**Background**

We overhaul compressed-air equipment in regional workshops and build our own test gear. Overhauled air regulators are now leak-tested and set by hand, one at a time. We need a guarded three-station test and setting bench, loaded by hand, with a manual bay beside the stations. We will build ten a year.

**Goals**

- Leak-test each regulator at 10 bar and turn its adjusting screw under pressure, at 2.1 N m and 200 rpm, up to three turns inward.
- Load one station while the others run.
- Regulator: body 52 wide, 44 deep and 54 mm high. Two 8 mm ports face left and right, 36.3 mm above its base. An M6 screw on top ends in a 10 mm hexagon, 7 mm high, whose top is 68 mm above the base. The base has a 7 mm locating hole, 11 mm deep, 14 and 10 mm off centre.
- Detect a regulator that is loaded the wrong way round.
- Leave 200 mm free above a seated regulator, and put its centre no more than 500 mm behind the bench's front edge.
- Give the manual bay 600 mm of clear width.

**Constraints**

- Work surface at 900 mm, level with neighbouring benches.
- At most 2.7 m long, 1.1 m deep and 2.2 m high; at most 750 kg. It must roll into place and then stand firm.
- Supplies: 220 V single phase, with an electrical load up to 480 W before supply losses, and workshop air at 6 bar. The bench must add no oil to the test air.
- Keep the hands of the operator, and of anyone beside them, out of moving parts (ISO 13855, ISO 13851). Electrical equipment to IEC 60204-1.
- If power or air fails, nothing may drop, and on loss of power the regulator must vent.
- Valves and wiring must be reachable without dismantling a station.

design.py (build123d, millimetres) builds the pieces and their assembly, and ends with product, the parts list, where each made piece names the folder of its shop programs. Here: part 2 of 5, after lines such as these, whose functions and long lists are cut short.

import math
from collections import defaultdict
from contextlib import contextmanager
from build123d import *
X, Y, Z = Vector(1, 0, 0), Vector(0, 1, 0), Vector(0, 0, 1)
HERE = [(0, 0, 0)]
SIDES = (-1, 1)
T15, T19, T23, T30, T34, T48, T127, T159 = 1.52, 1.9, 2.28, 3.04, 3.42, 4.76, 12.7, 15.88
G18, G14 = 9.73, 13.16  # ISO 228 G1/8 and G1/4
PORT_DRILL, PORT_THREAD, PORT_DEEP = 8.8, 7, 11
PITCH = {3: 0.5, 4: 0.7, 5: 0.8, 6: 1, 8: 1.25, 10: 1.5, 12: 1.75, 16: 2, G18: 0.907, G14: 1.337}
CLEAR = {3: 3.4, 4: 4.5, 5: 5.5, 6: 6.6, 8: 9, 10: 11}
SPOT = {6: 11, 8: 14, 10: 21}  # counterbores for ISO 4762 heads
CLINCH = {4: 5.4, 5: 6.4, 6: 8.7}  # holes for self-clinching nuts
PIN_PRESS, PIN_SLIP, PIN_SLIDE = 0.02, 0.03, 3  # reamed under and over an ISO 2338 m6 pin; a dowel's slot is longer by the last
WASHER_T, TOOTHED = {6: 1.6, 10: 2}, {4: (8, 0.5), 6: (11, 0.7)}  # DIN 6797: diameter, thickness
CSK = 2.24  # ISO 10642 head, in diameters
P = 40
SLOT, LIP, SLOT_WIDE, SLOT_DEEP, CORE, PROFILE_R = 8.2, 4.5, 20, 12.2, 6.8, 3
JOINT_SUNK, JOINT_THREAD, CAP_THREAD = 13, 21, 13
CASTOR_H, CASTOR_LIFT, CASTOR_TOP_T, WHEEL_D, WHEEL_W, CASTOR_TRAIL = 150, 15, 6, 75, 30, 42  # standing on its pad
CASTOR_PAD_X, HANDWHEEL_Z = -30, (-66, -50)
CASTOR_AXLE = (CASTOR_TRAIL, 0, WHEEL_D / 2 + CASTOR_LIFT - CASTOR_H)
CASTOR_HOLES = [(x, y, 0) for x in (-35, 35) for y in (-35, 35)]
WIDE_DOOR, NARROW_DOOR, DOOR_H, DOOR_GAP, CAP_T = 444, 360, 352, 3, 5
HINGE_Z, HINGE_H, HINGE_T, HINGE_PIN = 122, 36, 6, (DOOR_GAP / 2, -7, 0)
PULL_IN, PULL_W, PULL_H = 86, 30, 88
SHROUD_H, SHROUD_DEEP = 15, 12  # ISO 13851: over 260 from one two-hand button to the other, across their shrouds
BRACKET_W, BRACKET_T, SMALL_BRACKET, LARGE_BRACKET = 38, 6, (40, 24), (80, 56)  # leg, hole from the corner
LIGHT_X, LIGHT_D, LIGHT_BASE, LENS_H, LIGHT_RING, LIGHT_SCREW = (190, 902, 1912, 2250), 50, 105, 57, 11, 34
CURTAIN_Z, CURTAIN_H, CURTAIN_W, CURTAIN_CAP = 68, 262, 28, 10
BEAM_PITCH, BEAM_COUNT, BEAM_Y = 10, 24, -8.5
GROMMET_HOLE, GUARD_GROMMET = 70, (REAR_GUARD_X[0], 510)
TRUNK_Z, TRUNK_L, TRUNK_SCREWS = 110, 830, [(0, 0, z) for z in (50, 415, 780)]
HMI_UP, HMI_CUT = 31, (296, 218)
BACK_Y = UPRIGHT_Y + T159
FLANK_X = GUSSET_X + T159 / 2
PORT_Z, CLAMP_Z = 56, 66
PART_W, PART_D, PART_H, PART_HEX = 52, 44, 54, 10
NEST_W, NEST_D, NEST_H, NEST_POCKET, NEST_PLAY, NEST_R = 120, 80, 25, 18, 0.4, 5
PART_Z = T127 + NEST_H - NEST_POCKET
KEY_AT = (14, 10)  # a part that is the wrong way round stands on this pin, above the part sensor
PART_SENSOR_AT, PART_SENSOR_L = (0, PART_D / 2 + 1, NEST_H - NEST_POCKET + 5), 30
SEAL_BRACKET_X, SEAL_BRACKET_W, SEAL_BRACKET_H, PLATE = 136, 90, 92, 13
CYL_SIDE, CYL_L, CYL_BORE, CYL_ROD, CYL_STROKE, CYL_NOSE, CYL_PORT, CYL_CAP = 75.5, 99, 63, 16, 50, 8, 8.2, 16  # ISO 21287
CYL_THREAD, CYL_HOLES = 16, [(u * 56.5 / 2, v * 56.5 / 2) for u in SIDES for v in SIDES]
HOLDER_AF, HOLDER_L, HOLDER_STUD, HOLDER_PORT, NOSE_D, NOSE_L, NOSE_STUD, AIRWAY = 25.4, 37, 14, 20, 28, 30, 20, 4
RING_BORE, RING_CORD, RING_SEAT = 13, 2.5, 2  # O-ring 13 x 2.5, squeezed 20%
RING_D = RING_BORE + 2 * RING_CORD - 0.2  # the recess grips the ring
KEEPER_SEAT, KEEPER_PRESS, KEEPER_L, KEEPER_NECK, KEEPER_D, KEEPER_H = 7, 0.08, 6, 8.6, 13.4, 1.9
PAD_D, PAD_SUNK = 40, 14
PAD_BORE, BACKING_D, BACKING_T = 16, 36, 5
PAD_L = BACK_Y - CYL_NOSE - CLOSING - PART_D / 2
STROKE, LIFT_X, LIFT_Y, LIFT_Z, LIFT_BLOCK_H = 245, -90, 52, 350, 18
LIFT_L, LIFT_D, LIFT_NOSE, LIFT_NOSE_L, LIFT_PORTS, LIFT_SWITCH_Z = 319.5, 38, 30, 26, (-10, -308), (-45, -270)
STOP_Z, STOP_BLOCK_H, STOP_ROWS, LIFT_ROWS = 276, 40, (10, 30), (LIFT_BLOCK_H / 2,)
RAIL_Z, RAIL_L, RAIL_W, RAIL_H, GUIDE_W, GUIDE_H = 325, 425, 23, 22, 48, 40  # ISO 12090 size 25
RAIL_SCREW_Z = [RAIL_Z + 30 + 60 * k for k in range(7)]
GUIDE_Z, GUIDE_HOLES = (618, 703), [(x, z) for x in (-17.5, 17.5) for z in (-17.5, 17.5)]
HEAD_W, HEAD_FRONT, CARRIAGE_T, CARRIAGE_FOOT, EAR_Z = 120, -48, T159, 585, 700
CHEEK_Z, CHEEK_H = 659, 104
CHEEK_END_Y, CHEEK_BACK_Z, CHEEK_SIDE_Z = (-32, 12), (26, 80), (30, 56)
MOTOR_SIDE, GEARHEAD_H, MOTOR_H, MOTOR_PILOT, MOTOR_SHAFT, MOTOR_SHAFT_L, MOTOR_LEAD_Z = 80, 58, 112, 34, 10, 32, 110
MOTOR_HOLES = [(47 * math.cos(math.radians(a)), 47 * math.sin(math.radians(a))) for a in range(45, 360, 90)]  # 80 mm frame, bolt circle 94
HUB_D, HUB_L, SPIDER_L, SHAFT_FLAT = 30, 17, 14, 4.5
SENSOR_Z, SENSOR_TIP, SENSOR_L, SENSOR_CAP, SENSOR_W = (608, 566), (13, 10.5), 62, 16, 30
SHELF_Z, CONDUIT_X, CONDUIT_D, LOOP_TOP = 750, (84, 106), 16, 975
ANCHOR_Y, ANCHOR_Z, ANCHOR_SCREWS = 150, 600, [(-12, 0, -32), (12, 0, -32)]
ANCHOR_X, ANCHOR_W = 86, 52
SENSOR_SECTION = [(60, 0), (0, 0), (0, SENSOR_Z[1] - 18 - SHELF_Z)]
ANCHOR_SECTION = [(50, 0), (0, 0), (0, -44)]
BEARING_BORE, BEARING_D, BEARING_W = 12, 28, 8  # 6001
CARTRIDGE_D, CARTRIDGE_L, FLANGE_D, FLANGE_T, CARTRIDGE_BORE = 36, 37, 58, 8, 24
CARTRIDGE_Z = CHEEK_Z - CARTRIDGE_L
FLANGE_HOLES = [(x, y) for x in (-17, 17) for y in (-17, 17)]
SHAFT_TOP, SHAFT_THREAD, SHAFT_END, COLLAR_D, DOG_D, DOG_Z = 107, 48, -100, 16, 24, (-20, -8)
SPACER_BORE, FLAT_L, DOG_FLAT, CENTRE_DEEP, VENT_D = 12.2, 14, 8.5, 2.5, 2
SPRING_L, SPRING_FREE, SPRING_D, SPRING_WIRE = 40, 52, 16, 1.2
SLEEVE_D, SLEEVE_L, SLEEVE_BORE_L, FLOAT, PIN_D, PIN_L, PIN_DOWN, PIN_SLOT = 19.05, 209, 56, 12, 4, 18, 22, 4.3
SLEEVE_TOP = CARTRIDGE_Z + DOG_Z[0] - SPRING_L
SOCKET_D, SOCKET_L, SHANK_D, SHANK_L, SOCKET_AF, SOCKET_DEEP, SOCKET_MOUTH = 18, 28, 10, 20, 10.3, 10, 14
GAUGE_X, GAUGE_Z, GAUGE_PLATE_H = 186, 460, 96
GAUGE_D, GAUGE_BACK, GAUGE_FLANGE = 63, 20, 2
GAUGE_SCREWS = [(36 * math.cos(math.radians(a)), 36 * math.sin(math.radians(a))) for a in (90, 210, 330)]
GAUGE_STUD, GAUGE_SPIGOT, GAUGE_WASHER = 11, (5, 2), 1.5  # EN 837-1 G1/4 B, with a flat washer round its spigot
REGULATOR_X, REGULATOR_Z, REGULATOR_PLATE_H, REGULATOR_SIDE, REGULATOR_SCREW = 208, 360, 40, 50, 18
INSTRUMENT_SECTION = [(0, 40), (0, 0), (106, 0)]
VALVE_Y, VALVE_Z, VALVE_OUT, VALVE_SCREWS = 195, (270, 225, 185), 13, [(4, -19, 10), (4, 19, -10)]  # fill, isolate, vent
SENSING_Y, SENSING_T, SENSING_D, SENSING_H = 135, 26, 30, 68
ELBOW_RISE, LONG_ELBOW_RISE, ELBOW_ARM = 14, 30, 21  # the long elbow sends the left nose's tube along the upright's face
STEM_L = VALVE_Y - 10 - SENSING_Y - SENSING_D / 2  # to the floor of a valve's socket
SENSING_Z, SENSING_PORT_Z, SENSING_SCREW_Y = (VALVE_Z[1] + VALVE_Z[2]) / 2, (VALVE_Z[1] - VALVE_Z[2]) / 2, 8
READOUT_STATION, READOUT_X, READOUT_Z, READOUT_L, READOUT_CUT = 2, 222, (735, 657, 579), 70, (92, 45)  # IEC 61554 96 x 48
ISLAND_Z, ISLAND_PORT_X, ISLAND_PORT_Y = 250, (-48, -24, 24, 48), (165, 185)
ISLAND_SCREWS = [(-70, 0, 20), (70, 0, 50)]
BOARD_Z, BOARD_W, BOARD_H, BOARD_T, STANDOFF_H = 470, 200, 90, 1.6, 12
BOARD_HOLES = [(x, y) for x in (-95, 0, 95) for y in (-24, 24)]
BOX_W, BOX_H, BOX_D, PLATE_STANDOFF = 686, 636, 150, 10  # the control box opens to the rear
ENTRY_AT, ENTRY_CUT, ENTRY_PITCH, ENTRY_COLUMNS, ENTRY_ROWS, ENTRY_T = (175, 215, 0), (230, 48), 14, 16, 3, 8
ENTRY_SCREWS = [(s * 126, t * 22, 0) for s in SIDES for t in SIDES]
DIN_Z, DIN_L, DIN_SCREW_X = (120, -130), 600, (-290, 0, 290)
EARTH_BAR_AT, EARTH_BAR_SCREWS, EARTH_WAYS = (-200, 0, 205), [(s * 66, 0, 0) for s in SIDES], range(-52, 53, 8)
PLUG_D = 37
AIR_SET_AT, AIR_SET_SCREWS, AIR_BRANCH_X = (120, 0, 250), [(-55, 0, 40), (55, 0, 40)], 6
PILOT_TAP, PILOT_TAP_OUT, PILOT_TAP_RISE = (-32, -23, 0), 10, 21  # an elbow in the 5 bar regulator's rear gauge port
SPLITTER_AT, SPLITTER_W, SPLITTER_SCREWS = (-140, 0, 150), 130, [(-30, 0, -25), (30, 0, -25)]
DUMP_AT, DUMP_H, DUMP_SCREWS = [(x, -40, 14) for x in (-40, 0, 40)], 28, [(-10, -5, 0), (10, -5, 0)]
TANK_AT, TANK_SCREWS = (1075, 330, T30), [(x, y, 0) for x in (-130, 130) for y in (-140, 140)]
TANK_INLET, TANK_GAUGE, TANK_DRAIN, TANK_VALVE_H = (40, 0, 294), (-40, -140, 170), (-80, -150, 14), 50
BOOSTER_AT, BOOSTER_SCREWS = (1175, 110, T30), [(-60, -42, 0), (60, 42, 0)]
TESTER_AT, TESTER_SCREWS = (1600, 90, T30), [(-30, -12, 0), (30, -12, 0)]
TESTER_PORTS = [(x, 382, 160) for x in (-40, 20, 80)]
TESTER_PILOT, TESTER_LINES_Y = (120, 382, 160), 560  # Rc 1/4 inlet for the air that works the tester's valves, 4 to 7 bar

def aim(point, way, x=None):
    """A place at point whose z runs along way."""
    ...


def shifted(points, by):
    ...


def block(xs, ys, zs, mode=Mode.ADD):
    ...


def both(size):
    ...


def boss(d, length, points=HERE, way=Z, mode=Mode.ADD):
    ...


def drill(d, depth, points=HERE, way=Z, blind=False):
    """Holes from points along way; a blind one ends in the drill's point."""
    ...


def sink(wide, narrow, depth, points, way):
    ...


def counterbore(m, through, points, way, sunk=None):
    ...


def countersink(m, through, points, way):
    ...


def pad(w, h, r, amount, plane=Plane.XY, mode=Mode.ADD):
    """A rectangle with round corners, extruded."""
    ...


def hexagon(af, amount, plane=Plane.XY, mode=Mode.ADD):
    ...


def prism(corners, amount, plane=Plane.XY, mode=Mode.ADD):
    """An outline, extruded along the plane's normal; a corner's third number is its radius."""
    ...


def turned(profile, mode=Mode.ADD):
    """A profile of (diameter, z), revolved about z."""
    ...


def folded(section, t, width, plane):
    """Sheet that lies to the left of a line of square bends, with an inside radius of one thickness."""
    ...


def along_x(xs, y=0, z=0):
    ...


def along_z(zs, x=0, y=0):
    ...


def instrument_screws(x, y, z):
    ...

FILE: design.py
def cartridge_outside():
    seat, pilot = CARTRIDGE_L - PLATE, CARTRIDGE_D - 0.05
    return [(CARTRIDGE_D - 1, 0), (CARTRIDGE_D, 0.5), (CARTRIDGE_D, seat - FLANGE_T), (FLANGE_D, seat - FLANGE_T), (FLANGE_D, seat),
            (pilot, seat), (pilot, CARTRIDGE_L - 0.5), (pilot - 1, CARTRIDGE_L)]


def cartridge_inside():
    seat = BEARING_D + 0.03  # 6001, 28 F7
    half = [(seat + 1, 0), (seat, 0.5), (seat, BEARING_W), (CARTRIDGE_BORE, BEARING_W)]
    return half + [(d, CARTRIDGE_L - z) for d, z in half[::-1]]


def make_bearing_cartridge():
    with BuildPart() as cartridge:
        turned(cartridge_outside() + cartridge_inside()[::-1])
        drill(CLEAR[5], CARTRIDGE_L, FLANGE_HOLES)
    return cartridge.part


def make_bearing_spacer():
    with BuildPart() as spacer:
        boss(COLLAR_D, CARTRIDGE_L - 2 * BEARING_W)
        drill(SPACER_BORE, CARTRIDGE_L)
    return spacer.part


def shaft_outside():
    """From the tail up; the lower bearing sits on z = 0. Above the bearings comes an M12 x 1 thread."""
    tail, top = BEARING_BORE - 0.05, MOTOR_SHAFT - 0.02
    seat = BEARING_BORE + 0.01  # 6001, 12 m5
    return [(tail - 1, SHAFT_END), (tail, SHAFT_END + 0.5), (tail, DOG_Z[0]), (DOG_D, DOG_Z[0]), (DOG_D, DOG_Z[1]), (COLLAR_D, DOG_Z[1]), (COLLAR_D, 0),
            (seat, 0), (seat, CARTRIDGE_L - 2), (BEARING_BORE, CARTRIDGE_L - 1), (BEARING_BORE, SHAFT_THREAD - 1), (top, SHAFT_THREAD), (top, SHAFT_TOP - 0.5), (top - 1, SHAFT_TOP)]


def make_spindle_shaft():
    with BuildPart() as shaft:
        turned([(0, SHAFT_END), *shaft_outside(), (0, SHAFT_TOP)])
        block(both(DOG_D), (-DOG_D, -SHAFT_FLAT), (SHAFT_TOP - FLAT_L, SHAFT_TOP), Mode.SUBTRACT)  # flat for the coupling's set screw
        block(both(DOG_D), (-DOG_D, -DOG_FLAT), DOG_Z, Mode.SUBTRACT)  # flat that the turn counter sees
        drill(PIN_D - PIN_PRESS, DOG_D, [(0, -DOG_D / 2, SLEEVE_TOP - PIN_DOWN - CARTRIDGE_Z)], Y)
    return shaft.part


def make_float_spring():
    with BuildPart() as spring:
        boss(SPRING_D, SPRING_L)
        drill(SPRING_D - 2 * SPRING_WIRE, SPRING_L)
    return spring.part


def make_spindle_sleeve():
    """It hangs down from z = 0."""
    with BuildPart() as sleeve:
        boss(SLEEVE_D, SLEEVE_L, way=-Z)
        chamfer(sleeve.edges().filter_by(GeomType.CIRCLE), 0.5)
        for d, depth, mouth, way in ((BEARING_BORE, SLEEVE_BORE_L, HERE, -Z), (SHANK_D, SHANK_L + 1, [(0, 0, -SLEEVE_L)], Z)):
            drill(d - 0.2, depth + 1, mouth, way, blind=True)
            drill(d, depth, mouth, way)
            sink(d + 0.6, d, 0.3, mouth, way)
        with BuildSketch(Plane.XZ):
            with Locations((0, -PIN_DOWN - FLOAT / 2)):
                SlotOverall(FLOAT + PIN_D, PIN_SLOT, rotation=90)
        extrude(amount=SLEEVE_D, both=True, mode=Mode.SUBTRACT)
        drill(PIN_D - PIN_PRESS, 2 * SLEEVE_D, [(0, -SLEEVE_D, SHANK_L / 2 - SLEEVE_L)], Y)
        drill(VENT_D, SLEEVE_D, [(0, 0, VENT_D - SLEEVE_BORE_L)], Y)  # vents the room under the shaft
    return sleeve.part


def socket_outside():
    shank = SHANK_D - 0.08
    return [(SOCKET_D - 2, -SOCKET_L), (SOCKET_D, 1 - SOCKET_L), (SOCKET_D, 0), (shank, 0), (shank, SHANK_L - 0.5), (shank - 1, SHANK_L)]


def make_hex_socket():
    mouth = [(0, 0, -SOCKET_L)]
    with BuildPart() as socket:
        turned([(0, -SOCKET_L), *socket_outside(), (0, SHANK_L)])
        drill(SOCKET_AF + 0.1, SOCKET_DEEP + 4, mouth, blind=True)
        sink(SOCKET_MOUTH, SOCKET_MOUTH - 4, 2, mouth, Z)
        hexagon(SOCKET_AF, SOCKET_DEEP, Plane.XY.offset(-SOCKET_L), Mode.SUBTRACT)  # ISO 691 opening for a 10 mm hexagon
        drill(PIN_SLOT, SOCKET_D, [(0, -SOCKET_D / 2, SHANK_L / 2)], Y)
    return socket.part


def stud_outside(m, length):
    """A threaded stud under z = 0, from its tip to the relief at the shoulder."""
    root = m - 1.4 * PITCH[m]
    return [(root, -length), (m, 0.7 * PITCH[m] - length), (m, -3.15), (root, -3.15), (root, 0)]


def make_seal_holder():
    tip = HOLDER_L + NOSE_STUD
    with BuildPart() as holder:
        hexagon(HOLDER_AF, HOLDER_L)
        turned([(0, -HOLDER_STUD), *stud_outside(10, HOLDER_STUD), (0, 0)])
        turned([(0, tip), *[(d, HOLDER_L - z) for d, z in stud_outside(8, NOSE_STUD)], (0, HOLDER_L)])
        drill(AIRWAY, tip - HOLDER_PORT + 2, [(0, 0, tip)], -Z, blind=True)
        port = [(0, HOLDER_AF / 2, HOLDER_PORT)]
        drill(PORT_DRILL, PORT_DEEP, port, -Y, blind=True)
        drill(G18, PORT_THREAD, port, -Y)  # G1/8
    return holder.part


def make_seal_nose():
    with BuildPart() as nose:
        turned([(0, 0), (NOSE_D, 0), (NOSE_D, NOSE_L - 2), (NOSE_D - 4, NOSE_L), (0, NOSE_L)])
        drill(8, NOSE_STUD + 1)  # M8
        drill(RING_D, RING_SEAT, along_z((0, NOSE_L - RING_SEAT)))
        drill(KEEPER_SEAT, NOSE_L)
    return nose.part


def keeper_outside():
    shank = KEEPER_SEAT + KEEPER_PRESS
    return [(shank - 0.6, -KEEPER_L), (shank, 0.6 - KEEPER_L), (shank, 0), (KEEPER_NECK, 0), (KEEPER_D, KEEPER_H - 0.3), (KEEPER_D, KEEPER_H)]


def make_ring_keeper():
    """Its flared head makes the nose's recess a dovetail groove, whose mouth is narrower than the O-ring's cord."""
    with BuildPart() as keeper:
        turned([(AIRWAY, -KEEPER_L), *keeper_outside(), (AIRWAY, KEEPER_H)])
    return keeper.part


def make_clamp_pad():
    with BuildPart() as ram:
        turned([(PAD_BORE, BACKING_T), (PAD_D, BACKING_T), (PAD_D, PAD_L - 1), (PAD_D - 2, PAD_L), (SPOT[10], PAD_L), (SPOT[10], PAD_L - PAD_SUNK), (PAD_BORE, PAD_L - PAD_SUNK)])
    return ram.part


def backing_outside():
    tube, top = PAD_BORE - 0.1, PAD_L - PAD_SUNK
    return [(tube - 0.6, top), (tube, top - 0.3), (tube, BACKING_T), (BACKING_D, BACKING_T), (BACKING_D, 0)]


def make_pad_backing():
    """Its flange spreads the rod's thrust over the pad, and its tube takes the screw's preload."""
    with BuildPart() as backing:
        turned([(CLEAR[10], PAD_L - PAD_SUNK), *backing_outside(), (CLEAR[10], 0)])
    return backing.part


def make_sensing_block():
    """Two airways from front to rear, each with a port for a transducer; the leak tester taps the upper one. It lies against x = 0."""
    with BuildPart() as body:
        block((0, SENSING_T), both(SENSING_D), both(SENSING_H))
        for z in both(2 * SENSING_PORT_Z):
            drill(PORT_DRILL, SENSING_D, [(VALVE_OUT, -SENSING_D / 2, z)], Y)
            drill(PORT_DRILL, PORT_DEEP, [(SENSING_T, 0, z)], -X, blind=True)
            for mouth, way in (((VALVE_OUT, -SENSING_D / 2, z), Y), ((VALVE_OUT, SENSING_D / 2, z), -Y), ((SENSING_T, 0, z), -X)):
                drill(G18, PORT_THREAD, [mouth], way)  # G1/8
        drill(PORT_DRILL, PORT_DEEP, [(VALVE_OUT, 0, SENSING_H / 2)], -Z, blind=True)
        drill(G18, PORT_THREAD, [(VALVE_OUT, 0, SENSING_H / 2)], -Z)
        drill(CLEAR[4], SENSING_T, [(0, s * SENSING_SCREW_Y, 0) for s in SIDES], X)
    return body.part


def make_sensor_bracket():
    """It lies against x = 0, with the top of its shelf on z = 0."""
    with BuildPart() as bracket:
        folded(SENSOR_SECTION, T48, SENSOR_W, Plane.XZ.offset(-SENSOR_W / 2))
        drill(16, T48, along_x([x - HEAD_W / 2 for x in CONDUIT_X]), -Z)  # M16 x 1.5
        drill(12, T48, along_z([z - SHELF_Z for z in SENSOR_Z]), X)  # M12 x 1
        drill(CLEAR[5], T48, along_z([CHEEK_Z + z - SHELF_Z for z in CHEEK_SIDE_Z]), X)
    return bracket.part


def anchor_holes():
    return along_x(both(CONDUIT_X[1] - CONDUIT_X[0]), ANCHOR_Y - BACK_Y)


def make_conduit_bracket():
    with BuildPart() as bracket:
        folded(ANCHOR_SECTION, T48, ANCHOR_W, Plane.YZ.offset(-ANCHOR_W / 2))
        drill(16, T48, anchor_holes(), -Z)  # M16 x 1.5
        drill(CLEAR[5], T48, ANCHOR_SCREWS, Y)
    return bracket.part


def instrument_bracket(height):
    folded(INSTRUMENT_SECTION, T48, height, Plane.XY.offset(-height / 2))
    drill(CLEAR[5], T48, instrument_screws(0, 0, 0), X)


def make_gauge_bracket():
    with BuildPart() as bracket:
        instrument_bracket(GAUGE_PLATE_H)
        drill(GAUGE_D + 1, T48, [(GAUGE_X - FLANK_X, 0, 0)], Y)
        drill(3, T48, [(GAUGE_X - FLANK_X + u, 0, v) for u, v in GAUGE_SCREWS], Y)
    return bracket.part


def make_regulator_bracket():
    with BuildPart() as bracket:
        instrument_bracket(REGULATOR_PLATE_H)
        drill(20, T48, [(REGULATOR_X - FLANK_X, 0, 0)], Y)
        drill(CLEAR[5], T48, along_x([REGULATOR_X - FLANK_X + s * REGULATOR_SCREW for s in SIDES]), Y)
    return bracket.part


def make_interface_board():
    with BuildPart() as board:
        block(both(BOARD_W), both(BOARD_H), (0, BOARD_T))
        drill(3.2, BOARD_T, BOARD_HOLES)
    return board.part


# ---------------------------------------------------------------- standard parts

CAP_HEAD = {3: (5.5, 2.5), 4: (7, 3), 5: (8.5, 4), 6: (10, 5), 8: (13, 6), 10: (16, 8)}  # ISO 4762: head, key
BUTTON_HEAD = {3: (5.7, 2), 4: (7.6, 2.5), 6: (10.5, 4)}  # ISO 7380
CLINCH_BODY = {4: (7.9, 2), 5: (8.7, 2), 6: (11, 4)}


def make_cap_screw(m, length):
    head, key = CAP_HEAD[m]
    with BuildPart() as screw:
        turned([(0, -length), (m - 1, -length), (m, 0.5 - length), (m, 0), (head, 0), (head, 0.9 * m), (0.9 * head, m), (0, m)])
        hexagon(key, -0.55 * m, Plane.XY.offset(m), Mode.SUBTRACT)
    return screw.part


def make_button_screw(m, length):
    head, key = BUTTON_HEAD[m]
    with BuildPart() as screw:
        turned([(0, -length), (m - 1, -length), (m, 0.5 - length), (m, 0), (head, 0), (head, 0.1 * m), (0.8 * head, 0.35 * m), (0.5 * head, 0.55 * m), (0, 0.55 * m)])
        hexagon(key, -0.35 * m, Plane.XY.offset(0.55 * m), Mode.SUBTRACT)
    return screw.part


def make_sunk_screw(m, length):
    with BuildPart() as screw:
        turned([(0, -length), (m - 1, -length), (m, 0.5 - length), (m, (1 - CSK) * m / 2), (CSK * m, 0), (0, 0)])
        hexagon(m / 2 + 1, -0.4 * m, mode=Mode.SUBTRACT)
    return screw.part


def make_clinch_nut(m):
    with BuildPart() as nut:
        boss(*CLINCH_BODY[m])
        boss(CLINCH[m], 0.9, way=-Z)
        drill(m, 6, [-Z])
    return nut.part


def make_set_screw(m, length):
    with BuildPart() as screw:
        turned([(0, -length), (m - 1.2, -length), (m, 0.6 - length), (m, 0), (0, 0)])
        hexagon(m / 2, -m / 2, mode=Mode.SUBTRACT)
    return screw.part


def make_slot_nut():
    half = [(3.9, -1), (3.9, -LIP), (6.75, -LIP), (6.75, -LIP - 4), (4.35, -LIP - 6.4)]
    with BuildPart() as nut:
        prism(half + [(-y, z) for y, z in half[::-1]], 22, Plane.YZ.offset(-11))
        drill(8, P, way=-Z)
    return nut.part


def make_nut(m, af, height):
    with BuildPart() as nut:
        hexagon(af, height)
        drill(m, height)
    return nut.part


def make_dowel(d, length):
    with BuildPart() as pin:
        boss(d, length)
        chamfer(pin.edges().filter_by(GeomType.CIRCLE), d / 10)
    return pin.part


def make_hammer_nut():
    """The profile's face lies on z = 0 and its slot runs along x."""
    with BuildPart() as nut:
        boss(16, 4.5, [(0, 0, -LIP)], -Z)
        block(both(7.8), both(P), both(P), Mode.INTERSECT)
        boss(7.6, 3, [(0, 0, -LIP)])
        drill(6, P, way=-Z)
    return nut.part


def ring(outside, inside, height):
    with BuildPart() as tube:
        boss(outside, height)
        drill(inside, height)
    return tube.part


def make_pad_washer():
    return ring(20, 10.5, WASHER_T[10])


def make_large_washer():
    return ring(18, 6.4, WASHER_T[6])


def make_toothed_washer(m):
    with BuildPart() as washer:
        boss(*TOOTHED[m])
        drill(m + 0.3, TOOTHED[m][1])
        with PolarLocations(TOOTHED[m][0] / 2, 8):
            Box(2, 1, 2, mode=Mode.SUBTRACT)
    return washer.part


def make_gauge_seal():
    return ring(9.5, 5.2, GAUGE_WASHER)


def make_plate_standoff():
    return ring(CLINCH[6], 6, PLATE_STANDOFF)


def make_bearing_inner_ring():
    return ring(17.1, BEARING_BORE, BEARING_W)


def make_bearing_outer_ring():
    return ring(BEARING_D, 17.2, BEARING_W)


def make_bearing_locknut():
    with BuildPart() as nut:
        turned([(12, 0), (17, 0), (24, 2), (24, 8), (12, 8)])
        with PolarLocations(12, 4):
            Box(4, 4, 20, mode=Mode.SUBTRACT)
    return nut.part


def make_o_ring():
    with BuildPart() as seal:
        Torus((RING_BORE + RING_CORD) / 2, RING_CORD / 2)
    return seal.part


def make_board_standoff():
    with BuildPart() as post:
        hexagon(5.5, STANDOFF_H)
        boss(3, 6, way=-Z)
        drill(3, 8, [(0, 0, STANDOFF_H)], -Z)
    return post.part


def make_earth_lug(m):
    with BuildPart() as lug:
        boss(2 * m + 1, 1)
        block((3, 16), both(4), (0, 1))
        block((8, 16), both(4), (0, 4))
        drill(m + 0.3, 1)
    return lug.part


def make_earth_bar():
    """Each wire comes from above into a way of its own, under a screw."""
    with BuildPart() as bar:
        block(both(144), (-3.5, 0), both(12))
        block(both(116), (-10, 0), both(12))
        boss(5.5, 3, along_x(EARTH_WAYS, -10), -Y)
        drill(4, 12, along_x(EARTH_WAYS, -5, -6))
        drill(CLEAR[4], 3.5, EARTH_BAR_SCREWS, -Y)
    return bar.part


# ---------------------------------------------------------------- frame fittings

def make_castor_top():
    with BuildPart() as top:
        pad(95, 95, 10, -CASTOR_TOP_T)
        turned([(0, 0), (76, 0), (76, -18), (16, -18), (16, -28), (28, -28), (28, -34), (0, -34)])  # race and king pin
        drill(CLEAR[10], CASTOR_TOP_T, CASTOR_HOLES, -Z)
    return top.part


def make_castor_body():
    """The wheel trails toward +x; pad and handwheel sit opposite."""
    with BuildPart() as body:
        prism([(-68, -38, 34), (10, -38, 20), (58, -24, 4), (58, 24, 4), (10, 38, 20), (-68, 38, 34)], -100, Plane.XY.offset(-18))
        prism([(-70, -118), (60, -118, 16), (60, -50, 20), (42, -18), (-46, -18), (-70, -42)], 80, Plane.XZ.offset(-40), Mode.INTERSECT)
        boss(WHEEL_D + 8, WHEEL_W + 0.4, shifted([CASTOR_AXLE], Y * (-WHEEL_W / 2 - 0.2)), Y, Mode.SUBTRACT)
        block((-70, -12), both(80), HANDWHEEL_Z, Mode.SUBTRACT)
        drill(70, HANDWHEEL_Z[1] - HANDWHEEL_Z[0], [(CASTOR_PAD_X, 0, HANDWHEEL_Z[0])])
        drill(20, 72, [(CASTOR_PAD_X, 0, -118)])
        turned([(0, 0), (16.1, 0), (16.1, -28), (28.1, -28), (28.1, -34.1), (0, -34.1)], Mode.SUBTRACT)
        boss(12, 64, shifted([CASTOR_AXLE], Y * -32), Y)
    return body.part


def make_castor_wheel():
    with BuildPart() as wheel:
        boss(WHEEL_D, WHEEL_W, shifted([CASTOR_AXLE], Y * (-WHEEL_W / 2)), Y)
        fillet(wheel.edges().filter_by(GeomType.CIRCLE), 3)
        drill(12.1, WHEEL_W, shifted([CASTOR_AXLE], Y * (-WHEEL_W / 2)), Y)
    return wheel.part


def make_castor_handwheel():
    seat, height = (CASTOR_PAD_X, 0, HANDWHEEL_Z[0]), HANDWHEEL_Z[1] - HANDWHEEL_Z[0]
    with BuildPart() as wheel:
        boss(68, height, [seat])
        with Locations(seat), PolarLocations(35, 12):
            Cylinder(5, 3 * height, mode=Mode.SUBTRACT)
        drill(20, height, [seat])
    return wheel.part


def make_castor_pad():
    with BuildPart() as foot:
        for d, height in ((60, 20), (20, 104)):
            boss(d, height, [(CASTOR_PAD_X, 0, -CASTOR_H)])
    return foot.part


def corner_bracket(leg, hole):
    with BuildPart() as bracket:
        prism([(0, 0), (leg, 0), (leg, BRACKET_T), (BRACKET_T, leg), (0, leg)], BRACKET_W, Plane.XZ.offset(-BRACKET_W / 2))
        block((BRACKET_T, leg), both(BRACKET_W - 7), (BRACKET_T, leg), Mode.SUBTRACT)
        drill(CLEAR[6], BRACKET_T, [X * hole], Z)
        drill(CLEAR[6], BRACKET_T, [Z * hole], X)
    return bracket.part


def make_corner_bracket():
    return corner_bracket(*SMALL_BRACKET)


def make_tray_bracket():
    return corner_bracket(*LARGE_BRACKET)


def make_end_cap():
    with BuildPart() as cap:
        pad(P, P, PROFILE_R, CAP_T)
        countersink(8, CAP_T, [(0, 0, CAP_T)], -Z)
    return cap.part


def hinge_leaf(side, knuckles):
    """The pin lies on z, the frame's face behind it."""
    face = -HINGE_PIN[1]
    pad(31, HINGE_H, 3, HINGE_T, Plane.XZ.offset(-face).shift_origin((side * 22, face, 0)))
    for z0, z1 in knuckles:
        block((0, side * 12), (face - HINGE_T, face - 1.5), (z0, z1))
        boss(12, z1 - z0, [(0, 0, z0)])
    countersink(6, HINGE_T, [(side * (P + DOOR_GAP) / 2, face - HINGE_T, 0)], Y)


def make_hinge_frame_leaf():
    with BuildPart() as leaf:
        hinge_leaf(-1, [(-HINGE_H / 2, -9), (9, HINGE_H / 2)])
        boss(6, 18, [(0, 0, -9)])
    return leaf.part


def make_hinge_door_leaf():
    with BuildPart() as leaf:
        hinge_leaf(1, [both(17.9)])
        drill(6.1, 18, [(0, 0, -9)])
    return leaf.part


def make_pull_rim():
    with BuildPart() as rim:
        pad(PULL_W + 14, PULL_H + 18, 4, 3)
        pad(PULL_W - 3, PULL_H - 3, 2, 3, mode=Mode.SUBTRACT)
    return rim.part


def make_pull_cup():
    barb = [(PULL_W / 2 + 0.5, -T15), (PULL_W / 2 - 0.2, -T15 - 4)]
    with BuildPart() as cup:
        pad(PULL_W - 0.4, PULL_H - 0.4, 3, -16)
        prism(barb + [(-x, z) for x, z in barb[::-1]], 20, Plane.XZ.offset(-10))
        pad(PULL_W - 3, PULL_H - 3, 2, -14.5, mode=Mode.SUBTRACT)
    return cup.part


def make_door_magnet():
    with BuildPart() as catch:
        block(both(24), (0, 12), (-14, 12))
        block(both(24), (4, 12), (-60, -14))
        counterbore(6, 12, [(0, 12, 0)], -Y)
    return catch.part


def make_door_strike():
    with BuildPart() as strike:
        pad(24, 24, 3, 4)
        countersink(6, 4, [(0, 0, 4)], -Z)
    return strike.part


def make_table_grommet():
    with BuildPart() as grommet:
        turned([(GROMMET_HOLE - 4, -T127), (GROMMET_HOLE - 1, -T127), (GROMMET_HOLE + 0.6, 2 - T127), (GROMMET_HOLE + 0.6, 0), (GROMMET_HOLE + 8, 0), (GROMMET_HOLE + 6, 2), (GROMMET_HOLE - 4, 2)])
    return grommet.part


def make_cable_gland():
    with BuildPart() as gland:
        turned([(0, -10), (16, -10), (16, 0), (18, 0), (18, 16), (13, 22), (0, 22)])
        hexagon(20, 5)
        drill(9, 32, [(0, 0, -10)])
    return gland.part


def entry_ways():
    return [(ENTRY_PITCH * (c - (ENTRY_COLUMNS - 1) / 2), ENTRY_PITCH * (r - (ENTRY_ROWS - 1) / 2), 0) for c in range(ENTRY_COLUMNS) for r in range(ENTRY_ROWS)]


def make_cable_entry():
    with BuildPart() as entry:  # the membrane that grips each cable, or shuts a spare way, is left out
        pad(268, 66, 6, ENTRY_T)
        drill(8, ENTRY_T, entry_ways())
        drill(CLEAR[4], ENTRY_T, ENTRY_SCREWS)
    return entry.part


def make_air_inlet():
    with BuildPart() as inlet:
        turned([(0, -20), (16, -20), (16, 0), (13, 0), (13, 18), (11, 20), (13, 22), (11, 30), (0, 30)])
        hexagon(20, 7)
        drill(8, 50, [(0, 0, -20)])
    return inlet.part


# ---------------------------------------------------------------- controls and signals

def make_light_base():
    with BuildPart() as base:
        pad(84, 36, 8, -5)
        turned([(0, 0), (32, 0), (32, -28), (LIGHT_D - 2, -40), (LIGHT_D - 2, -LIGHT_BASE), (0, -LIGHT_BASE)])
        drill(CLEAR[6], 5, along_x(both(2 * LIGHT_SCREW)), -Z)
    return base.part


def make_light_lens():
    with BuildPart() as lens:
        boss(LIGHT_D, LENS_H, way=-Z)
    return lens.part


def make_light_ring():
    with BuildPart() as band:
        boss(LIGHT_D + 1, LIGHT_RING, way=-Z)
        chamfer(band.edges().filter_by(GeomType.CIRCLE), 1)
    return band.part


def curtain_screws(x):
    return along_z((30, CURTAIN_H - 30), x)


def make_light_curtain():
    with BuildPart() as curtain:
        pad(CURTAIN_W, CURTAIN_W, 3, CURTAIN_H - 2 * CURTAIN_CAP, Plane((CURTAIN_W / 2, 0, CURTAIN_CAP)))
        counterbore(6, CURTAIN_W, curtain_screws(CURTAIN_W), -X)
        drill(4, 1, along_z([CURTAIN_H / 2 + BEAM_PITCH * (k - (BEAM_COUNT - 1) / 2) for k in range(BEAM_COUNT)], CURTAIN_W, BEAM_Y), -X)  # lenses
    return curtain.part


def make_curtain_cap():
    with BuildPart() as cap:
        pad(CURTAIN_W + 2, CURTAIN_W + 2, 3, CURTAIN_CAP, Plane((CURTAIN_W / 2 + 1, 0, 0)))
    return cap.part


def make_touchscreen():
    with BuildPart() as screen:
        pad(312, 234, 4, 8)
        pad(HMI_CUT[0] - 1, HMI_CUT[1] - 1, 3, -46)
        block(both(222), (-75, 85), (6, 8), Mode.SUBTRACT)
        block(both(312), (-92, -90), (7, 8), Mode.SUBTRACT)
    return screen.part


def make_touchscreen_glass():
    with BuildPart() as glass:
        block(both(222), (-75, 85), (6, 7))
    return glass.part


def panel_clamp(cut):
    with BuildPart() as clamp:
        pad(cut[0] + 10, cut[1] + 10, 3, -8)
        pad(cut[0] - 1, cut[1] - 1, 3, -8, mode=Mode.SUBTRACT)
    return clamp.part


def make_touchscreen_clamp():
    return panel_clamp(HMI_CUT)


def make_readout():
    with BuildPart() as meter:
        pad(96, 48, 3, 8)
        pad(READOUT_CUT[0] - 1, READOUT_CUT[1] - 1, 3, -READOUT_L)
        pad(82, 24, 6, 2, Plane((0, 8, 6)), Mode.SUBTRACT)
        for x in (-27, -9, 9, 27):
            pad(12, 6, 2, 1, Plane((x, -14, 8)))
    return meter.part


def make_readout_window():
    with BuildPart() as window:
        pad(82, 24, 6, 2, Plane((0, 8, 6)))
    return window.part


def make_readout_clamp():
    return panel_clamp(READOUT_CUT)


def control_head(front):
    """A 22 mm barrel and bezel, with the profile of what stands before them."""
    turned([(0, -14), (22, -14), (22, 0), (29.5, 0), (29.5, 8), *front])


def make_push_button():
    with BuildPart() as button:
        control_head([(26, 10), (23, 10), (23, 13), (0, 14)])
    return button.part


def make_shrouded_button():
    """Only a fingertip reaches its cap."""
    with BuildPart() as button:
        control_head([(29.5, SHROUD_H), (24, SHROUD_H), (24, SHROUD_H - SHROUD_DEEP), (0, SHROUD_H - SHROUD_DEEP)])
    return button.part


def make_selector():
    with BuildPart() as selector:
        control_head([(26, 11), (0, 11)])
        pad(8, 32, 3, 16, Plane((0, -3, 11)))
    return selector.part


def make_power_lamp():
    with BuildPart() as lamp:
        control_head([(28, 14), (20, 18), (0, 19)])
    return lamp.part


def make_buzzer():
    with BuildPart() as buzzer:
        control_head([(34, 8), (34, 14), (10, 16), (10, 12), (0, 12)])
    return buzzer.part


def make_stop_button():
    with BuildPart() as button:
        control_head([(18, 11), (18, 20), (40, 20), (40, 31), (34, 37), (20, 39), (0, 39)])
    return button.part

def make_contact_block():
    """Its ring nut bears on the back of the panel at z = 0."""
    with BuildPart() as contacts:
        boss(29, 16, way=-Z)
        pad(30, 40, 2, -30, Plane.XY.offset(-16))
        drill(22, 15, way=-Z)
        drill(6, 3, [(x, y, -46) for x in (-9, 9) for y in (-14, 14)])
    return contacts.part


# ---------------------------------------------------------------- drives

def make_compact_cylinder():
    """Its front face lies on z = 0 and its ports look toward +y."""
    with BuildPart() as body:
        pad(CYL_SIDE, CYL_SIDE, 7, -CYL_L)
        for s in SIDES:
            for y in (-12, 12):
                block((s * (CYL_SIDE / 2 - 4), s * CYL_SIDE), (y - 2, y + 2), (-CYL_L, 0), Mode.SUBTRACT)  # switch grooves
        drill(CYL_BORE, CYL_L - 2 * CYL_CAP, [(0, 0, -CYL_CAP)], -Z)
        drill(CYL_ROD + 0.1, CYL_CAP, way=-Z)
        drill(8, CYL_THREAD, CYL_HOLES, -Z)
        drill(6.8, CYL_L, CYL_HOLES, -Z)
        drill(G18, 7.5, along_z((-CYL_PORT, CYL_PORT - CYL_L), 0, CYL_SIDE / 2), -Y)
    return body.part


def make_compact_piston():
    back = CYL_CAP - CYL_L
    front = -CYL_CAP - CYL_STROKE
    with BuildPart() as rod:
        turned([(0, back), (CYL_BORE - 0.1, back), (CYL_BORE - 0.1, front), (CYL_ROD, front), (CYL_ROD, CYL_NOSE), (0, CYL_NOSE)])
        for s in SIDES:
            block((s * 6.5, s * CYL_ROD), both(CYL_ROD), (1, CYL_NOSE), Mode.SUBTRACT)
        drill(10, CYL_THREAD, [(0, 0, CYL_NOSE)], -Z)
    return rod.part


def make_groove_switch():
    with BuildPart() as switch:
        block((-4, 1), both(4), both(26))
    return switch.part


def make_lift_cylinder():
    """The shoulder under its nose lies on z = 0."""
    with BuildPart() as body:
        turned([(0, -LIFT_L), (LIFT_D, -LIFT_L), *[c for z in (24 - LIFT_L, -26) for c in ((LIFT_D, z), (LIFT_D - 2, z + 1), (LIFT_D, z + 2))], (LIFT_D, 0),
                (LIFT_NOSE, 0), (LIFT_NOSE, LIFT_NOSE_L), (12.1, LIFT_NOSE_L), (12.1, -26), (32, -26), (32, -292), (0, -292)])
        for z in LIFT_PORTS:
            block((-LIFT_D, -17), both(LIFT_D), (z - 10, z + 10), Mode.SUBTRACT)
        drill(G18, 7.5, along_z(LIFT_PORTS, -17), X)
    return body.part


def make_lift_piston():
    shoulder = EAR_Z - LIFT_Z - 40
    with BuildPart() as rod:
        turned([(0, -42), (31.9, -42), (31.9, -26), (12, -26), (12, shoulder), (10, shoulder), (10, shoulder + 12), (0, shoulder + 12)])
    return rod.part


def make_band_switch():
    with BuildPart() as switch:
        boss(LIFT_D + 1.6, 8, [(0, 0, -4)])
        block(both(10), (-LIFT_D / 2 - 9, 0), both(26))
        drill(LIFT_D, 26, [(0, 0, -13)])
    return switch.part


def make_floating_joint():
    with BuildPart() as joint:
        turned([(0, -26), (22, -26), (26, -22), (26, -3), (22, 0), (8, 0), (8, 13), (0, 13)])
        hexagon(17, -14, Plane.XY.offset(-26))
        drill(10, 14, [(0, 0, -40)])
    return joint.part


def rail_outline(play):
    w = RAIL_W / 2 + play
    half = [(w, 0), (w, -9 - play), (w - 3, -12 - play), (w - 3, play - 15), (w, play - 18), (w, -RAIL_H - play)]
    return half + [(-x, y) for x, y in half[::-1]]


def make_guide_rail():
    with BuildPart() as rail:
        prism(rail_outline(0), RAIL_L)
        counterbore(6, RAIL_H, along_z([z - RAIL_Z for z in RAIL_SCREW_Z], 0, -RAIL_H), Y, 9)
    return rail.part


def make_guide_carriage():
    with BuildPart() as carriage:
        block(both(GUIDE_W), (-GUIDE_H, -5.5), both(58))
        block(both(46), (1.5 - GUIDE_H, -5.5), both(84))  # end caps and wipers
        prism(rail_outline(0.04), 84, Plane.XY.offset(-42), Mode.SUBTRACT)
        drill(6, 9, [(x, -GUIDE_H, z) for x, z in GUIDE_HOLES], Y)
    return carriage.part


def make_shock_absorber():
    tip = CARRIAGE_FOOT - STROKE - STOP_Z
    with BuildPart() as absorber:
        turned([(0, -26), (14, -26), (14, tip - 12), (12, tip - 12), (12, tip), (0, tip)])
    return absorber.part


def make_gear_motor():
    top = GEARHEAD_H + MOTOR_H
    with BuildPart() as motor:
        pad(MOTOR_SIDE, MOTOR_SIDE, 6, GEARHEAD_H - 9)
        pad(MOTOR_SIDE, MOTOR_SIDE, 6, 8, Plane.XY.offset(GEARHEAD_H - 8))
        turned([(0, -3), (MOTOR_PILOT - 0.05, -3), (MOTOR_PILOT - 0.05, 0), (76, 0), (76, top - 56), (79, top - 56), (79, top - 8), (75, top - 2), (66, top), (0, top)])
        boss(16, 46, [(0, 0, MOTOR_LEAD_Z)], X)  # lead outlet
        drill(CLEAR[5], GEARHEAD_H, MOTOR_HOLES)
        drill(MOTOR_SHAFT + 0.06, 33, [(0, 0, -3)])
    return motor.part


def make_motor_shaft():
    with BuildPart() as shaft:
        boss(MOTOR_SHAFT, MOTOR_SHAFT_L + 30, [(0, 0, -MOTOR_SHAFT_L)])
        block(both(MOTOR_SHAFT), (-MOTOR_SHAFT, -SHAFT_FLAT), (-MOTOR_SHAFT_L, -7), Mode.SUBTRACT)
    return shaft.part


def sectors(angles, width, inside, z, height):
    """Wedges of the coupling, between its bore and its rim."""
    for a in angles:
        with BuildSketch(Plane.XZ.rotated((0, 0, a - width / 2))) as face:
            Polygon((inside / 2, z), (HUB_D / 2, z), (HUB_D / 2, z + height), (inside / 2, z + height), align=None)
        revolve(face.sketch, Axis.Z, width)


def make_coupling_hub():
    with BuildPart() as hub:
        boss(HUB_D, HUB_L)
        sectors((0, 120, 240), 30, 14, HUB_L, SPIDER_L - 1)
        drill(MOTOR_SHAFT + 0.02, HUB_L)
        drill(5, HUB_D, [(0, 0, HUB_L / 2)], -Y)
    return hub.part


def make_coupling_spider():
    with BuildPart() as spider:
        boss(13.5, SPIDER_L)
        sectors(range(30, 360, 60), 30, 10, 0, SPIDER_L)
    return spider.part


def make_proximity_switch():
    with BuildPart() as switch:
        boss(12, SENSOR_L)
    return switch.part


def make_proximity_cap():
    with BuildPart() as cap:
        turned([(0, SENSOR_L), (11, SENSOR_L), (11, SENSOR_L + SENSOR_CAP - 4), (6, SENSOR_L + SENSOR_CAP), (0, SENSOR_L + SENSOR_CAP)])
    return cap.part


def make_part_sensor():
    with BuildPart() as sensor:
        boss(8, PART_SENSOR_L)
    return sensor.part


def make_conduit_fitting():
    with BuildPart() as fitting:
        turned([(11, -9), (16, -9), (16, 0), (20, 0), (20, 22), (18, 24), (11, 24)])
    return fitting.part


# ---------------------------------------------------------------- air equipment

def elbow(knob, rise=ELBOW_RISE):
    """A G1/8 stud under z = 0; the 6 mm tube goes in from +x."""
    with BuildPart() as fitting:  # every G stud is sold with a captive sealing ring, which is left out
        hexagon(13, 5)
        turned([(0, -6), (G18, -6), (G18, 0), (12.8, 0), (12.8, rise + 7), *knob])
        boss(11, ELBOW_ARM, [(0, 0, rise)], X)
        drill(4, rise + 7, [(0, 0, -6)])
        drill(6.1, 24, [(ELBOW_ARM, 0, rise)], -X)
    return fitting.part


def make_elbow():
    return elbow([(0, 21)])


def make_long_elbow():
    return elbow([(0, LONG_ELBOW_RISE + 7)], LONG_ELBOW_RISE)


def make_flow_control():
    return elbow([(4, 21), (4, 26), (9, 26), (9, 31), (0, 31)])


def make_straight_fitting():
    with BuildPart() as fitting:
        hexagon(13, 12)
        turned([(0, -6), (G18, -6), (G18, 0), (11, 0), (11, 16), (0, 16)])
        drill(4, 22, [(0, 0, -6)])
        drill(6.1, 14, [(0, 0, 16)], -Z)
    return fitting.part


def make_stem_fitting():
    with BuildPart() as fitting:
        hexagon(13, 12)
        turned([(0, -6), (G18, -6), (G18, 0), (6, 0), (6, STEM_L - 0.5), (5, STEM_L), (0, STEM_L)])
        drill(4, STEM_L + 6, [(0, 0, -6)])
    return fitting.part


def make_gauge_case():
    """Its flange bears on z = 0."""
    face, (spigot, spigot_l) = -GAUGE_BACK - GAUGE_STUD, GAUGE_SPIGOT
    with BuildPart() as case:
        turned([(0, face - spigot_l), (spigot, face - spigot_l), (spigot, face), (G14, face), (G14, -GAUGE_BACK), (GAUGE_D, -GAUGE_BACK), (GAUGE_D, 0),
                (80, 0), (80, GAUGE_FLANGE), (65, GAUGE_FLANGE), (65, 7), (GAUGE_D, 8), (58, 8), (58, 2), (2, 2), (2, 6), (0, 6)])
        drill(CLEAR[3], GAUGE_FLANGE, GAUGE_SCREWS)
    return case.part


def make_gauge_dial():
    with BuildPart() as dial:
        boss(58, 2, [(0, 0, 2)])
        drill(3, 4)
        with Locations((0, 0, 4)), PolarLocations(24, 17, -45, 270, endpoint=True):
            Box(6, 1, 0.8, mode=Mode.SUBTRACT)
    return dial.part


def make_gauge_pointer():
    with BuildPart() as pointer:
        prism([(-7, -4), (-4, -7), (17, 17)], 1, Plane.XY.offset(4))
        boss(7, 2, [(0, 0, 4)])
        drill(2, 6)
    return pointer.part


def make_gauge_elbow():
    with BuildPart() as fitting:
        hexagon(17, 14)
        boss(13, 28)
        boss(11, 21, [(0, 0, 21)], X)
        drill(G14, GAUGE_STUD)
        drill(5.5, 22)
        drill(6.1, 24, [(21, 0, 21)], -X)
    return fitting.part


def make_regulator():
    """Its back lies on y = 0; a small gauge is let into its front."""
    half = REGULATOR_SIDE / 2
    with BuildPart() as body:
        pad(REGULATOR_SIDE, REGULATOR_SIDE, 3, 48, Plane((0, -half, -28)))
        boss(32, 10, [(0, -half, 20)])
        boss(30, 5, [(0, -REGULATOR_SIDE, 0)], -Y)
        drill(22, 2, [(0, -REGULATOR_SIDE - 5, 0)], Y)
        for mouth, way in (((half, -half, 0), -X), ((-half, -half, 0), X), ((0, 0, 0), -Y)):
            drill(G18, 7.5, [mouth], way)
        drill(5, 10, along_x(both(2 * REGULATOR_SCREW)), -Y)
    return body.part


def make_regulator_knob():
    with BuildPart() as knob:
        pad(REGULATOR_SIDE, REGULATOR_SIDE, 3, -12)
        turned([(0, -12), (28, -12), (28, -20), (34, -20), (32, -50), (0, -50)])
    return knob.part


def valve_body():
    block((0, 4), both(46), both(30))
    block((0, 24), both(26), both(22))
    boss(11, 48, [(VALVE_OUT, -24, 0)], Y)
    for s in SIDES:
        drill(6.1, 14, [(VALVE_OUT, s * 24, 0)], Y * -s)
    drill(CLEAR[4], 4, VALVE_SCREWS, -X)


def make_test_valve():
    with BuildPart() as valve:
        valve_body()
        boss(9, 12, [(VALVE_OUT, 0, 11)])  # silencer on the exhaust
    return valve.part


def make_hold_valve():
    with BuildPart() as valve:
        valve_body()
    return valve.part


def make_test_valve_coil():
    with BuildPart() as coil:
        pad(22, 20, 4, 26, Plane.YZ.offset(24))
    return coil.part


def make_transducer():
    with BuildPart() as sensor:
        hexagon(17, 8)
        turned([(0, -6), (G18, -6), (G18, 0), (16, 0), (16, 38), (8, 44), (0, 44)])
        drill(3, 8, [(0, 0, -6)])
    return sensor.part


def make_valve_island():
    with BuildPart() as island:
        block(both(160), (0, 5), (0, 60))
        block(both(124), (0, 82), (0, 24))
        for x in ISLAND_PORT_X:
            pad(18, 72, 2, 34, Plane((x, 44, 24)))
        ports = [(x, y - BACK_Y, 0) for x in ISLAND_PORT_X for y in ISLAND_PORT_Y]
        boss(12, 6, ports, -Z)
        drill(6.1, 14, shifted(ports, Z * -6))
        boss(15, 6, [(0, 82, 12)], Y)
        drill(CLEAR[5], 5, ISLAND_SCREWS, Y)
    return island.part


def make_air_set():
    """Dump valve, filter, branch, regulator and lubricator on a wall bracket; air runs toward -x."""
    with BuildPart() as unit:
        block(both(130), (-4, 0), (-20, 50))
        block(both(20), (-30, 0), both(30))
        boss(24, 230, [(-115, -48, 0)], X)
        for x, w in ((88, 34), (44, 50), (AIR_BRANCH_X, 22), (-32, 50), (-84, 50)):
            pad(w, 50, 5, 44, Plane((x, -48, -22)))
        for x in (44, -84):
            boss(42, 90, [(x, -48, -22)], -Z)  # bowls
            boss(10, 104, [(x, -48, -22)], -Z)
        boss(34, 50, [(-32, -48, 22)])
        boss(40, 18, [(-32, -73, 0)], -Y)
        boss(12, PILOT_TAP_OUT + 6, [PILOT_TAP], Y)  # elbow for the tester's pilot air
        boss(10, PILOT_TAP_RISE, shifted([PILOT_TAP], Y * PILOT_TAP_OUT))
        pad(12, 44, 3, 14, Plane((88, -48, 22)))
        drill(CLEAR[5], 4, AIR_SET_SCREWS, -Y)
    return unit.part


def dump_screws():
    return [p for at in DUMP_AT for p in shifted(DUMP_SCREWS, at)]


def make_air_distributor():
    with BuildPart() as unit:
        block(both(80), (-4, 0), (-34, 14))
        block(both(SPLITTER_W), (-70, 0), both(28))
        drill(4, 10, dump_screws(), -Z)
        drill(CLEAR[5], 4, SPLITTER_SCREWS, -Y)
    return unit.part


def make_dump_valve():
    with BuildPart() as valve:
        pad(30, 56, 2, DUMP_H)
        pad(22, 22, 3, 32, Plane((0, 15, DUMP_H)))  # coil and spool switch
        boss(14, 8, [(0, -19, DUMP_H)])
        drill(CLEAR[4], DUMP_H, DUMP_SCREWS)
    return valve.part


def make_air_tank():
    with BuildPart() as tank:
        boss(250, 470, [(-235, 0, 150)], X)
        fillet(tank.edges().filter_by(GeomType.CIRCLE), 80)
        for x in (-130, 130):
            block((x - 20, x + 20), both(304), (0, 4))
            block((x - 3, x + 3), both(180), (0, 90))
        boss(16, 24, along_x((-120, -90, -60), 0, 270))  # outlets
        boss(22, 28, [(TANK_DRAIN[0], 0, 3)])  # sump
        for mouth, way, length in ((TANK_INLET, -Z, 24), (TANK_GAUGE, Y, 24), (TANK_DRAIN, Y, -TANK_DRAIN[1])):
            boss(18, length, [mouth], way)
            drill(G14, GAUGE_STUD, [mouth], way)
            drill(5.5, GAUGE_STUD + 3, [mouth], way)
        boss(22, 60, [(110, 0, 270)])  # relief valve
        drill(CLEAR[6], 4, TANK_SCREWS)
    return tank.part


def make_tank_valve():
    with BuildPart() as valve:
        turned([(0, -9), (G14, -9), (G14, 0), (16, 0), (16, TANK_VALVE_H), (0, TANK_VALVE_H)])
        pad(36, 36, 3, 32, Plane.XY.offset(8))
        boss(30, 8, [(0, -18, 24)], -Y)
        block(both(8), (-40, -26), (6, 42))  # handle, with an eye for a padlock
        drill(7, 8, [(-4, -33, 34)], X)
        boss(16, 24, [(0, 18, 24)], Y)  # silencer
    return valve.part


def make_drain_cock():
    with BuildPart() as cock:
        turned([(0, -9), (G14, -9), (G14, 0), (10, 0), (10, 40), (0, 40)])
        hexagon(17, 22)
        boss(22, 8, [(0, 0, 26)])  # knurled wheel
    return cock.part


def make_booster():
    with BuildPart() as booster:
        pad(150, 104, 4, 4)
        block(both(50), both(70), (0, 84))
        boss(64, 170, [(-85, 0, 44)], X)
        boss(30, 34, [(0, -12, 84)])
        boss(14, 8, along_x((-14, 14), 22, 84))
        drill(CLEAR[6], 4, BOOSTER_SCREWS)
    return booster.part


def make_leak_tester():
    """Its front lies on y = 0."""
    with BuildPart() as tester:
        block(both(282), (0, 382), (18, 203))
        fillet(tester.edges().filter_by(Axis.X).group_by(Axis.Y)[0], 10)
        boss(28, 18, [(x, y, 0) for x in (-100, 100) for y in (40, 340)])
        block((-100, 16), (0, 3), (86, 172), Mode.SUBTRACT)  # display
        block(both(76), (-22, 30), (0, 4))  # mounting bracket
        block(both(76), (26, 30), (0, 18))
        boss(14, 10, [*TESTER_PORTS, TESTER_PILOT], Y)
        boss(32, 60, shifted(TESTER_PORTS, Z * -50), Y)  # reference chambers
        drill(CLEAR[6], 4, TESTER_SCREWS)
    return tester.part


# ---------------------------------------------------------------- electrical equipment

def make_din_rail():
    half = [(0, 13.5), (-6.5, 13.5), (-6.5, 17.5), (-7.5, 17.5), (-7.5, 12.5), (-1, 12.5)]  # IEC 60715 TH 35-7.5
    with BuildPart() as rail:
        prism(half + [(y, -z) for y, z in half[::-1]], DIN_L, Plane.YZ.offset(-DIN_L / 2))
        drill(CLEAR[4], 1, along_x(DIN_SCREW_X), -Y)
    return rail.part


def make_wiring_duct():
    with BuildPart() as duct:
        block(both(DIN_L), (-60, 0), both(60))
        block(both(DIN_L), (-60, -2), both(56), Mode.SUBTRACT)
        with Locations(*along_x(range(-280, 281, 20), -38)):
            Box(9, 44, 60, mode=Mode.SUBTRACT)
        drill(CLEAR[4], 2, along_x(DIN_SCREW_X), -Y)
    return duct.part


def make_duct_lid():
    with BuildPart() as lid:
        block(both(DIN_L), (-62, -56), both(63))
        block(both(DIN_L), (-60, -56), both(60), Mode.SUBTRACT)
    return lid.part


def make_trunking():
    with BuildPart() as trunking:
        block(both(P - 2), (-P, 0), (0, TRUNK_L))
        block(both(P - 5), (-P, -2), (0, TRUNK_L), Mode.SUBTRACT)
        drill(CLEAR[6], 2, TRUNK_SCREWS, -Y)
    return trunking.part


def make_trunking_lid():
    with BuildPart() as lid:
        block(both(P + 1), (-P - 2, 4 - P), (0, TRUNK_L))
        block(both(P - 2), (-P, 4 - P), (0, TRUNK_L), Mode.SUBTRACT)
    return lid.part


def make_mains_plug():
    with BuildPart() as plug:
        turned([(0, 0), (12, 0), (15, 22), (30, 30), (PLUG_D, 48), (PLUG_D, 66), (0, 66)])
        boss(4.8, 19, along_x(both(19), 0, 66))  # CEE 7/7 pins
    return plug.part


def make_din_unit(width, depth):
    """A case 100 high with a row of terminals above and below, and two hooks for the rail."""
    with BuildPart() as unit:
        block(both(width), (22 - depth, -7.5), both(100))
        block(both(width), (-depth, -7.5), both(56))
        block(both(width - 8), (-depth, 1 - depth), (4, 20), Mode.SUBTRACT)
        poles = int(width // 9)
        for s in SIDES:
            prism([(y, s * z) for y, z in ((-7.5, 17.5), (-6.5, 17.5), (-6.5, 17), (-4.5, 17.8), (-4.5, 19), (-7.5, 19))], width, Plane.YZ.offset(-width / 2))
            drill(5, 4, along_x([9 * (k - (poles - 1) / 2) for k in range(poles)], 22 - depth, s * 40), Y)
    return unit.part


# ---------------------------------------------------------------- what the bench works on

def make_workpiece():
    with BuildPart() as body:
        pad(PART_W, PART_D, NEST_R + 1, PART_H)
        boss(26, 4, [(0, 0, PART_H)])
        drill(8, PART_W, [(-PART_W / 2, 0, PORT_Z - PART_Z)], X)
        drill(6, 15, [(0, 0, PART_H + 4)], -Z)
        drill(7, 11, [KEY_AT])  # locating hole on the outlet side
    return body.part


def make_workpiece_screw():
    with BuildPart() as screw:
        boss(6, 14, [(0, 0, PART_H - 7)])
        hexagon(PART_HEX, 7, Plane.XY.offset(PART_H + 7))
    return screw.part


def make_hand_driver():
    with BuildPart() as driver:
        hexagon(34, 130, Plane.XY.offset(-65))
        turned([(0, -160), (22, -160), (30, -65), (30, 65), (14, 80), (12, 140), (0, 140)])
    return driver.part


# ---------------------------------------------------------------- places, in the order of assembly

PLACES, BODIES, ORDER, ORIGINS = defaultdict(list), defaultdict(list, frame=[]), [[]], [Location()]
JOINS, JOINTS, STOPS, DRIVES, SPRINGS, TOOLS, CABLES, FLOWS, LUGS, FIELD = ([] for _ in range(10))


def world(point):
    return [round(v, 3) for v in (ORIGINS[-1] * Pos(Vector(point))).position]


def heading(way):
    return [round(a - b, 3) for a, b in zip(world(way), world((0, 0, 0)))]


@contextmanager
def local(origin):
    ORIGINS.append(ORIGINS[-1] * origin)
    yield
    ORIGINS.pop()


@contextmanager
def aside(name, way, travel, then=None):
    """What is built inside goes on as one, from way."""
    ORDER.append([])
    yield
    steps = ORDER.pop()
    ORDER[-1].append({"group": name, "steps": steps})
    put(["@" + name], way, travel, then)


def place(piece, spots, body="frame"):
    """Copies of a piece at places or points; gives their names."""
    names = []
    for spot in spots:
        PLACES[piece].append(ORIGINS[-1] * (spot if isinstance(spot, Location) else Pos(Vector(spot))))
        names.append(f"{piece}-{len(PLACES[piece])}")
    BODIES[body].extend(names)
    return names


def put(names, way, travel, then=None, **more):
    """A step of the order; then is a second move on the way out."""
    way_in = {"from": heading(way), "travel": travel} if then is None else {"path": [heading(way * travel), heading(then)]}
    ORDER[-1].append({"put": [*names], **way_in, **more} if ORDER[-1] else {"put": [*names]})


def fit(piece, spots, way=Z, travel=40, body="frame", then=None):
    names = place(piece, spots, body)
    put(names, way, travel, then)
    return names


def fit_unit(pieces, spot, way, travel, body="frame"):
    """The parts of one bought unit, which share an origin."""
    names = [place(piece, [spot], body)[0] for piece in pieces]
    put(names, way, travel)
    return names


def join(names, others, how):
    JOINS.extend([a, others[k % len(others)], how] for k, a in enumerate(names))


def screws(size, points, out, seat=0, body="frame", kind="Cap screw", clear=14, then=None):
    """Screws whose heads look toward out and bear at seat from the points."""
    return fit(f"{kind} {size}", [aim(p, out) for p in shifted(points, out * seat)], out, int(size.split("x")[1]) + clear, body, then)


def hammer_nuts(points, out, slot, body="frame"):
    """Each drops into its slot at a point of the profile's face, and turns a quarter."""
    for p in points:
        put(place("Hammer nut", [aim(p, out, slot)], body), out, 14, turn={"at": world(p), "axis": heading(out), "angle": 90})


def butt_screws(points, out, body="frame"):
    screws("M8x45", points, out, P / 2 - JOINT_SUNK, body)
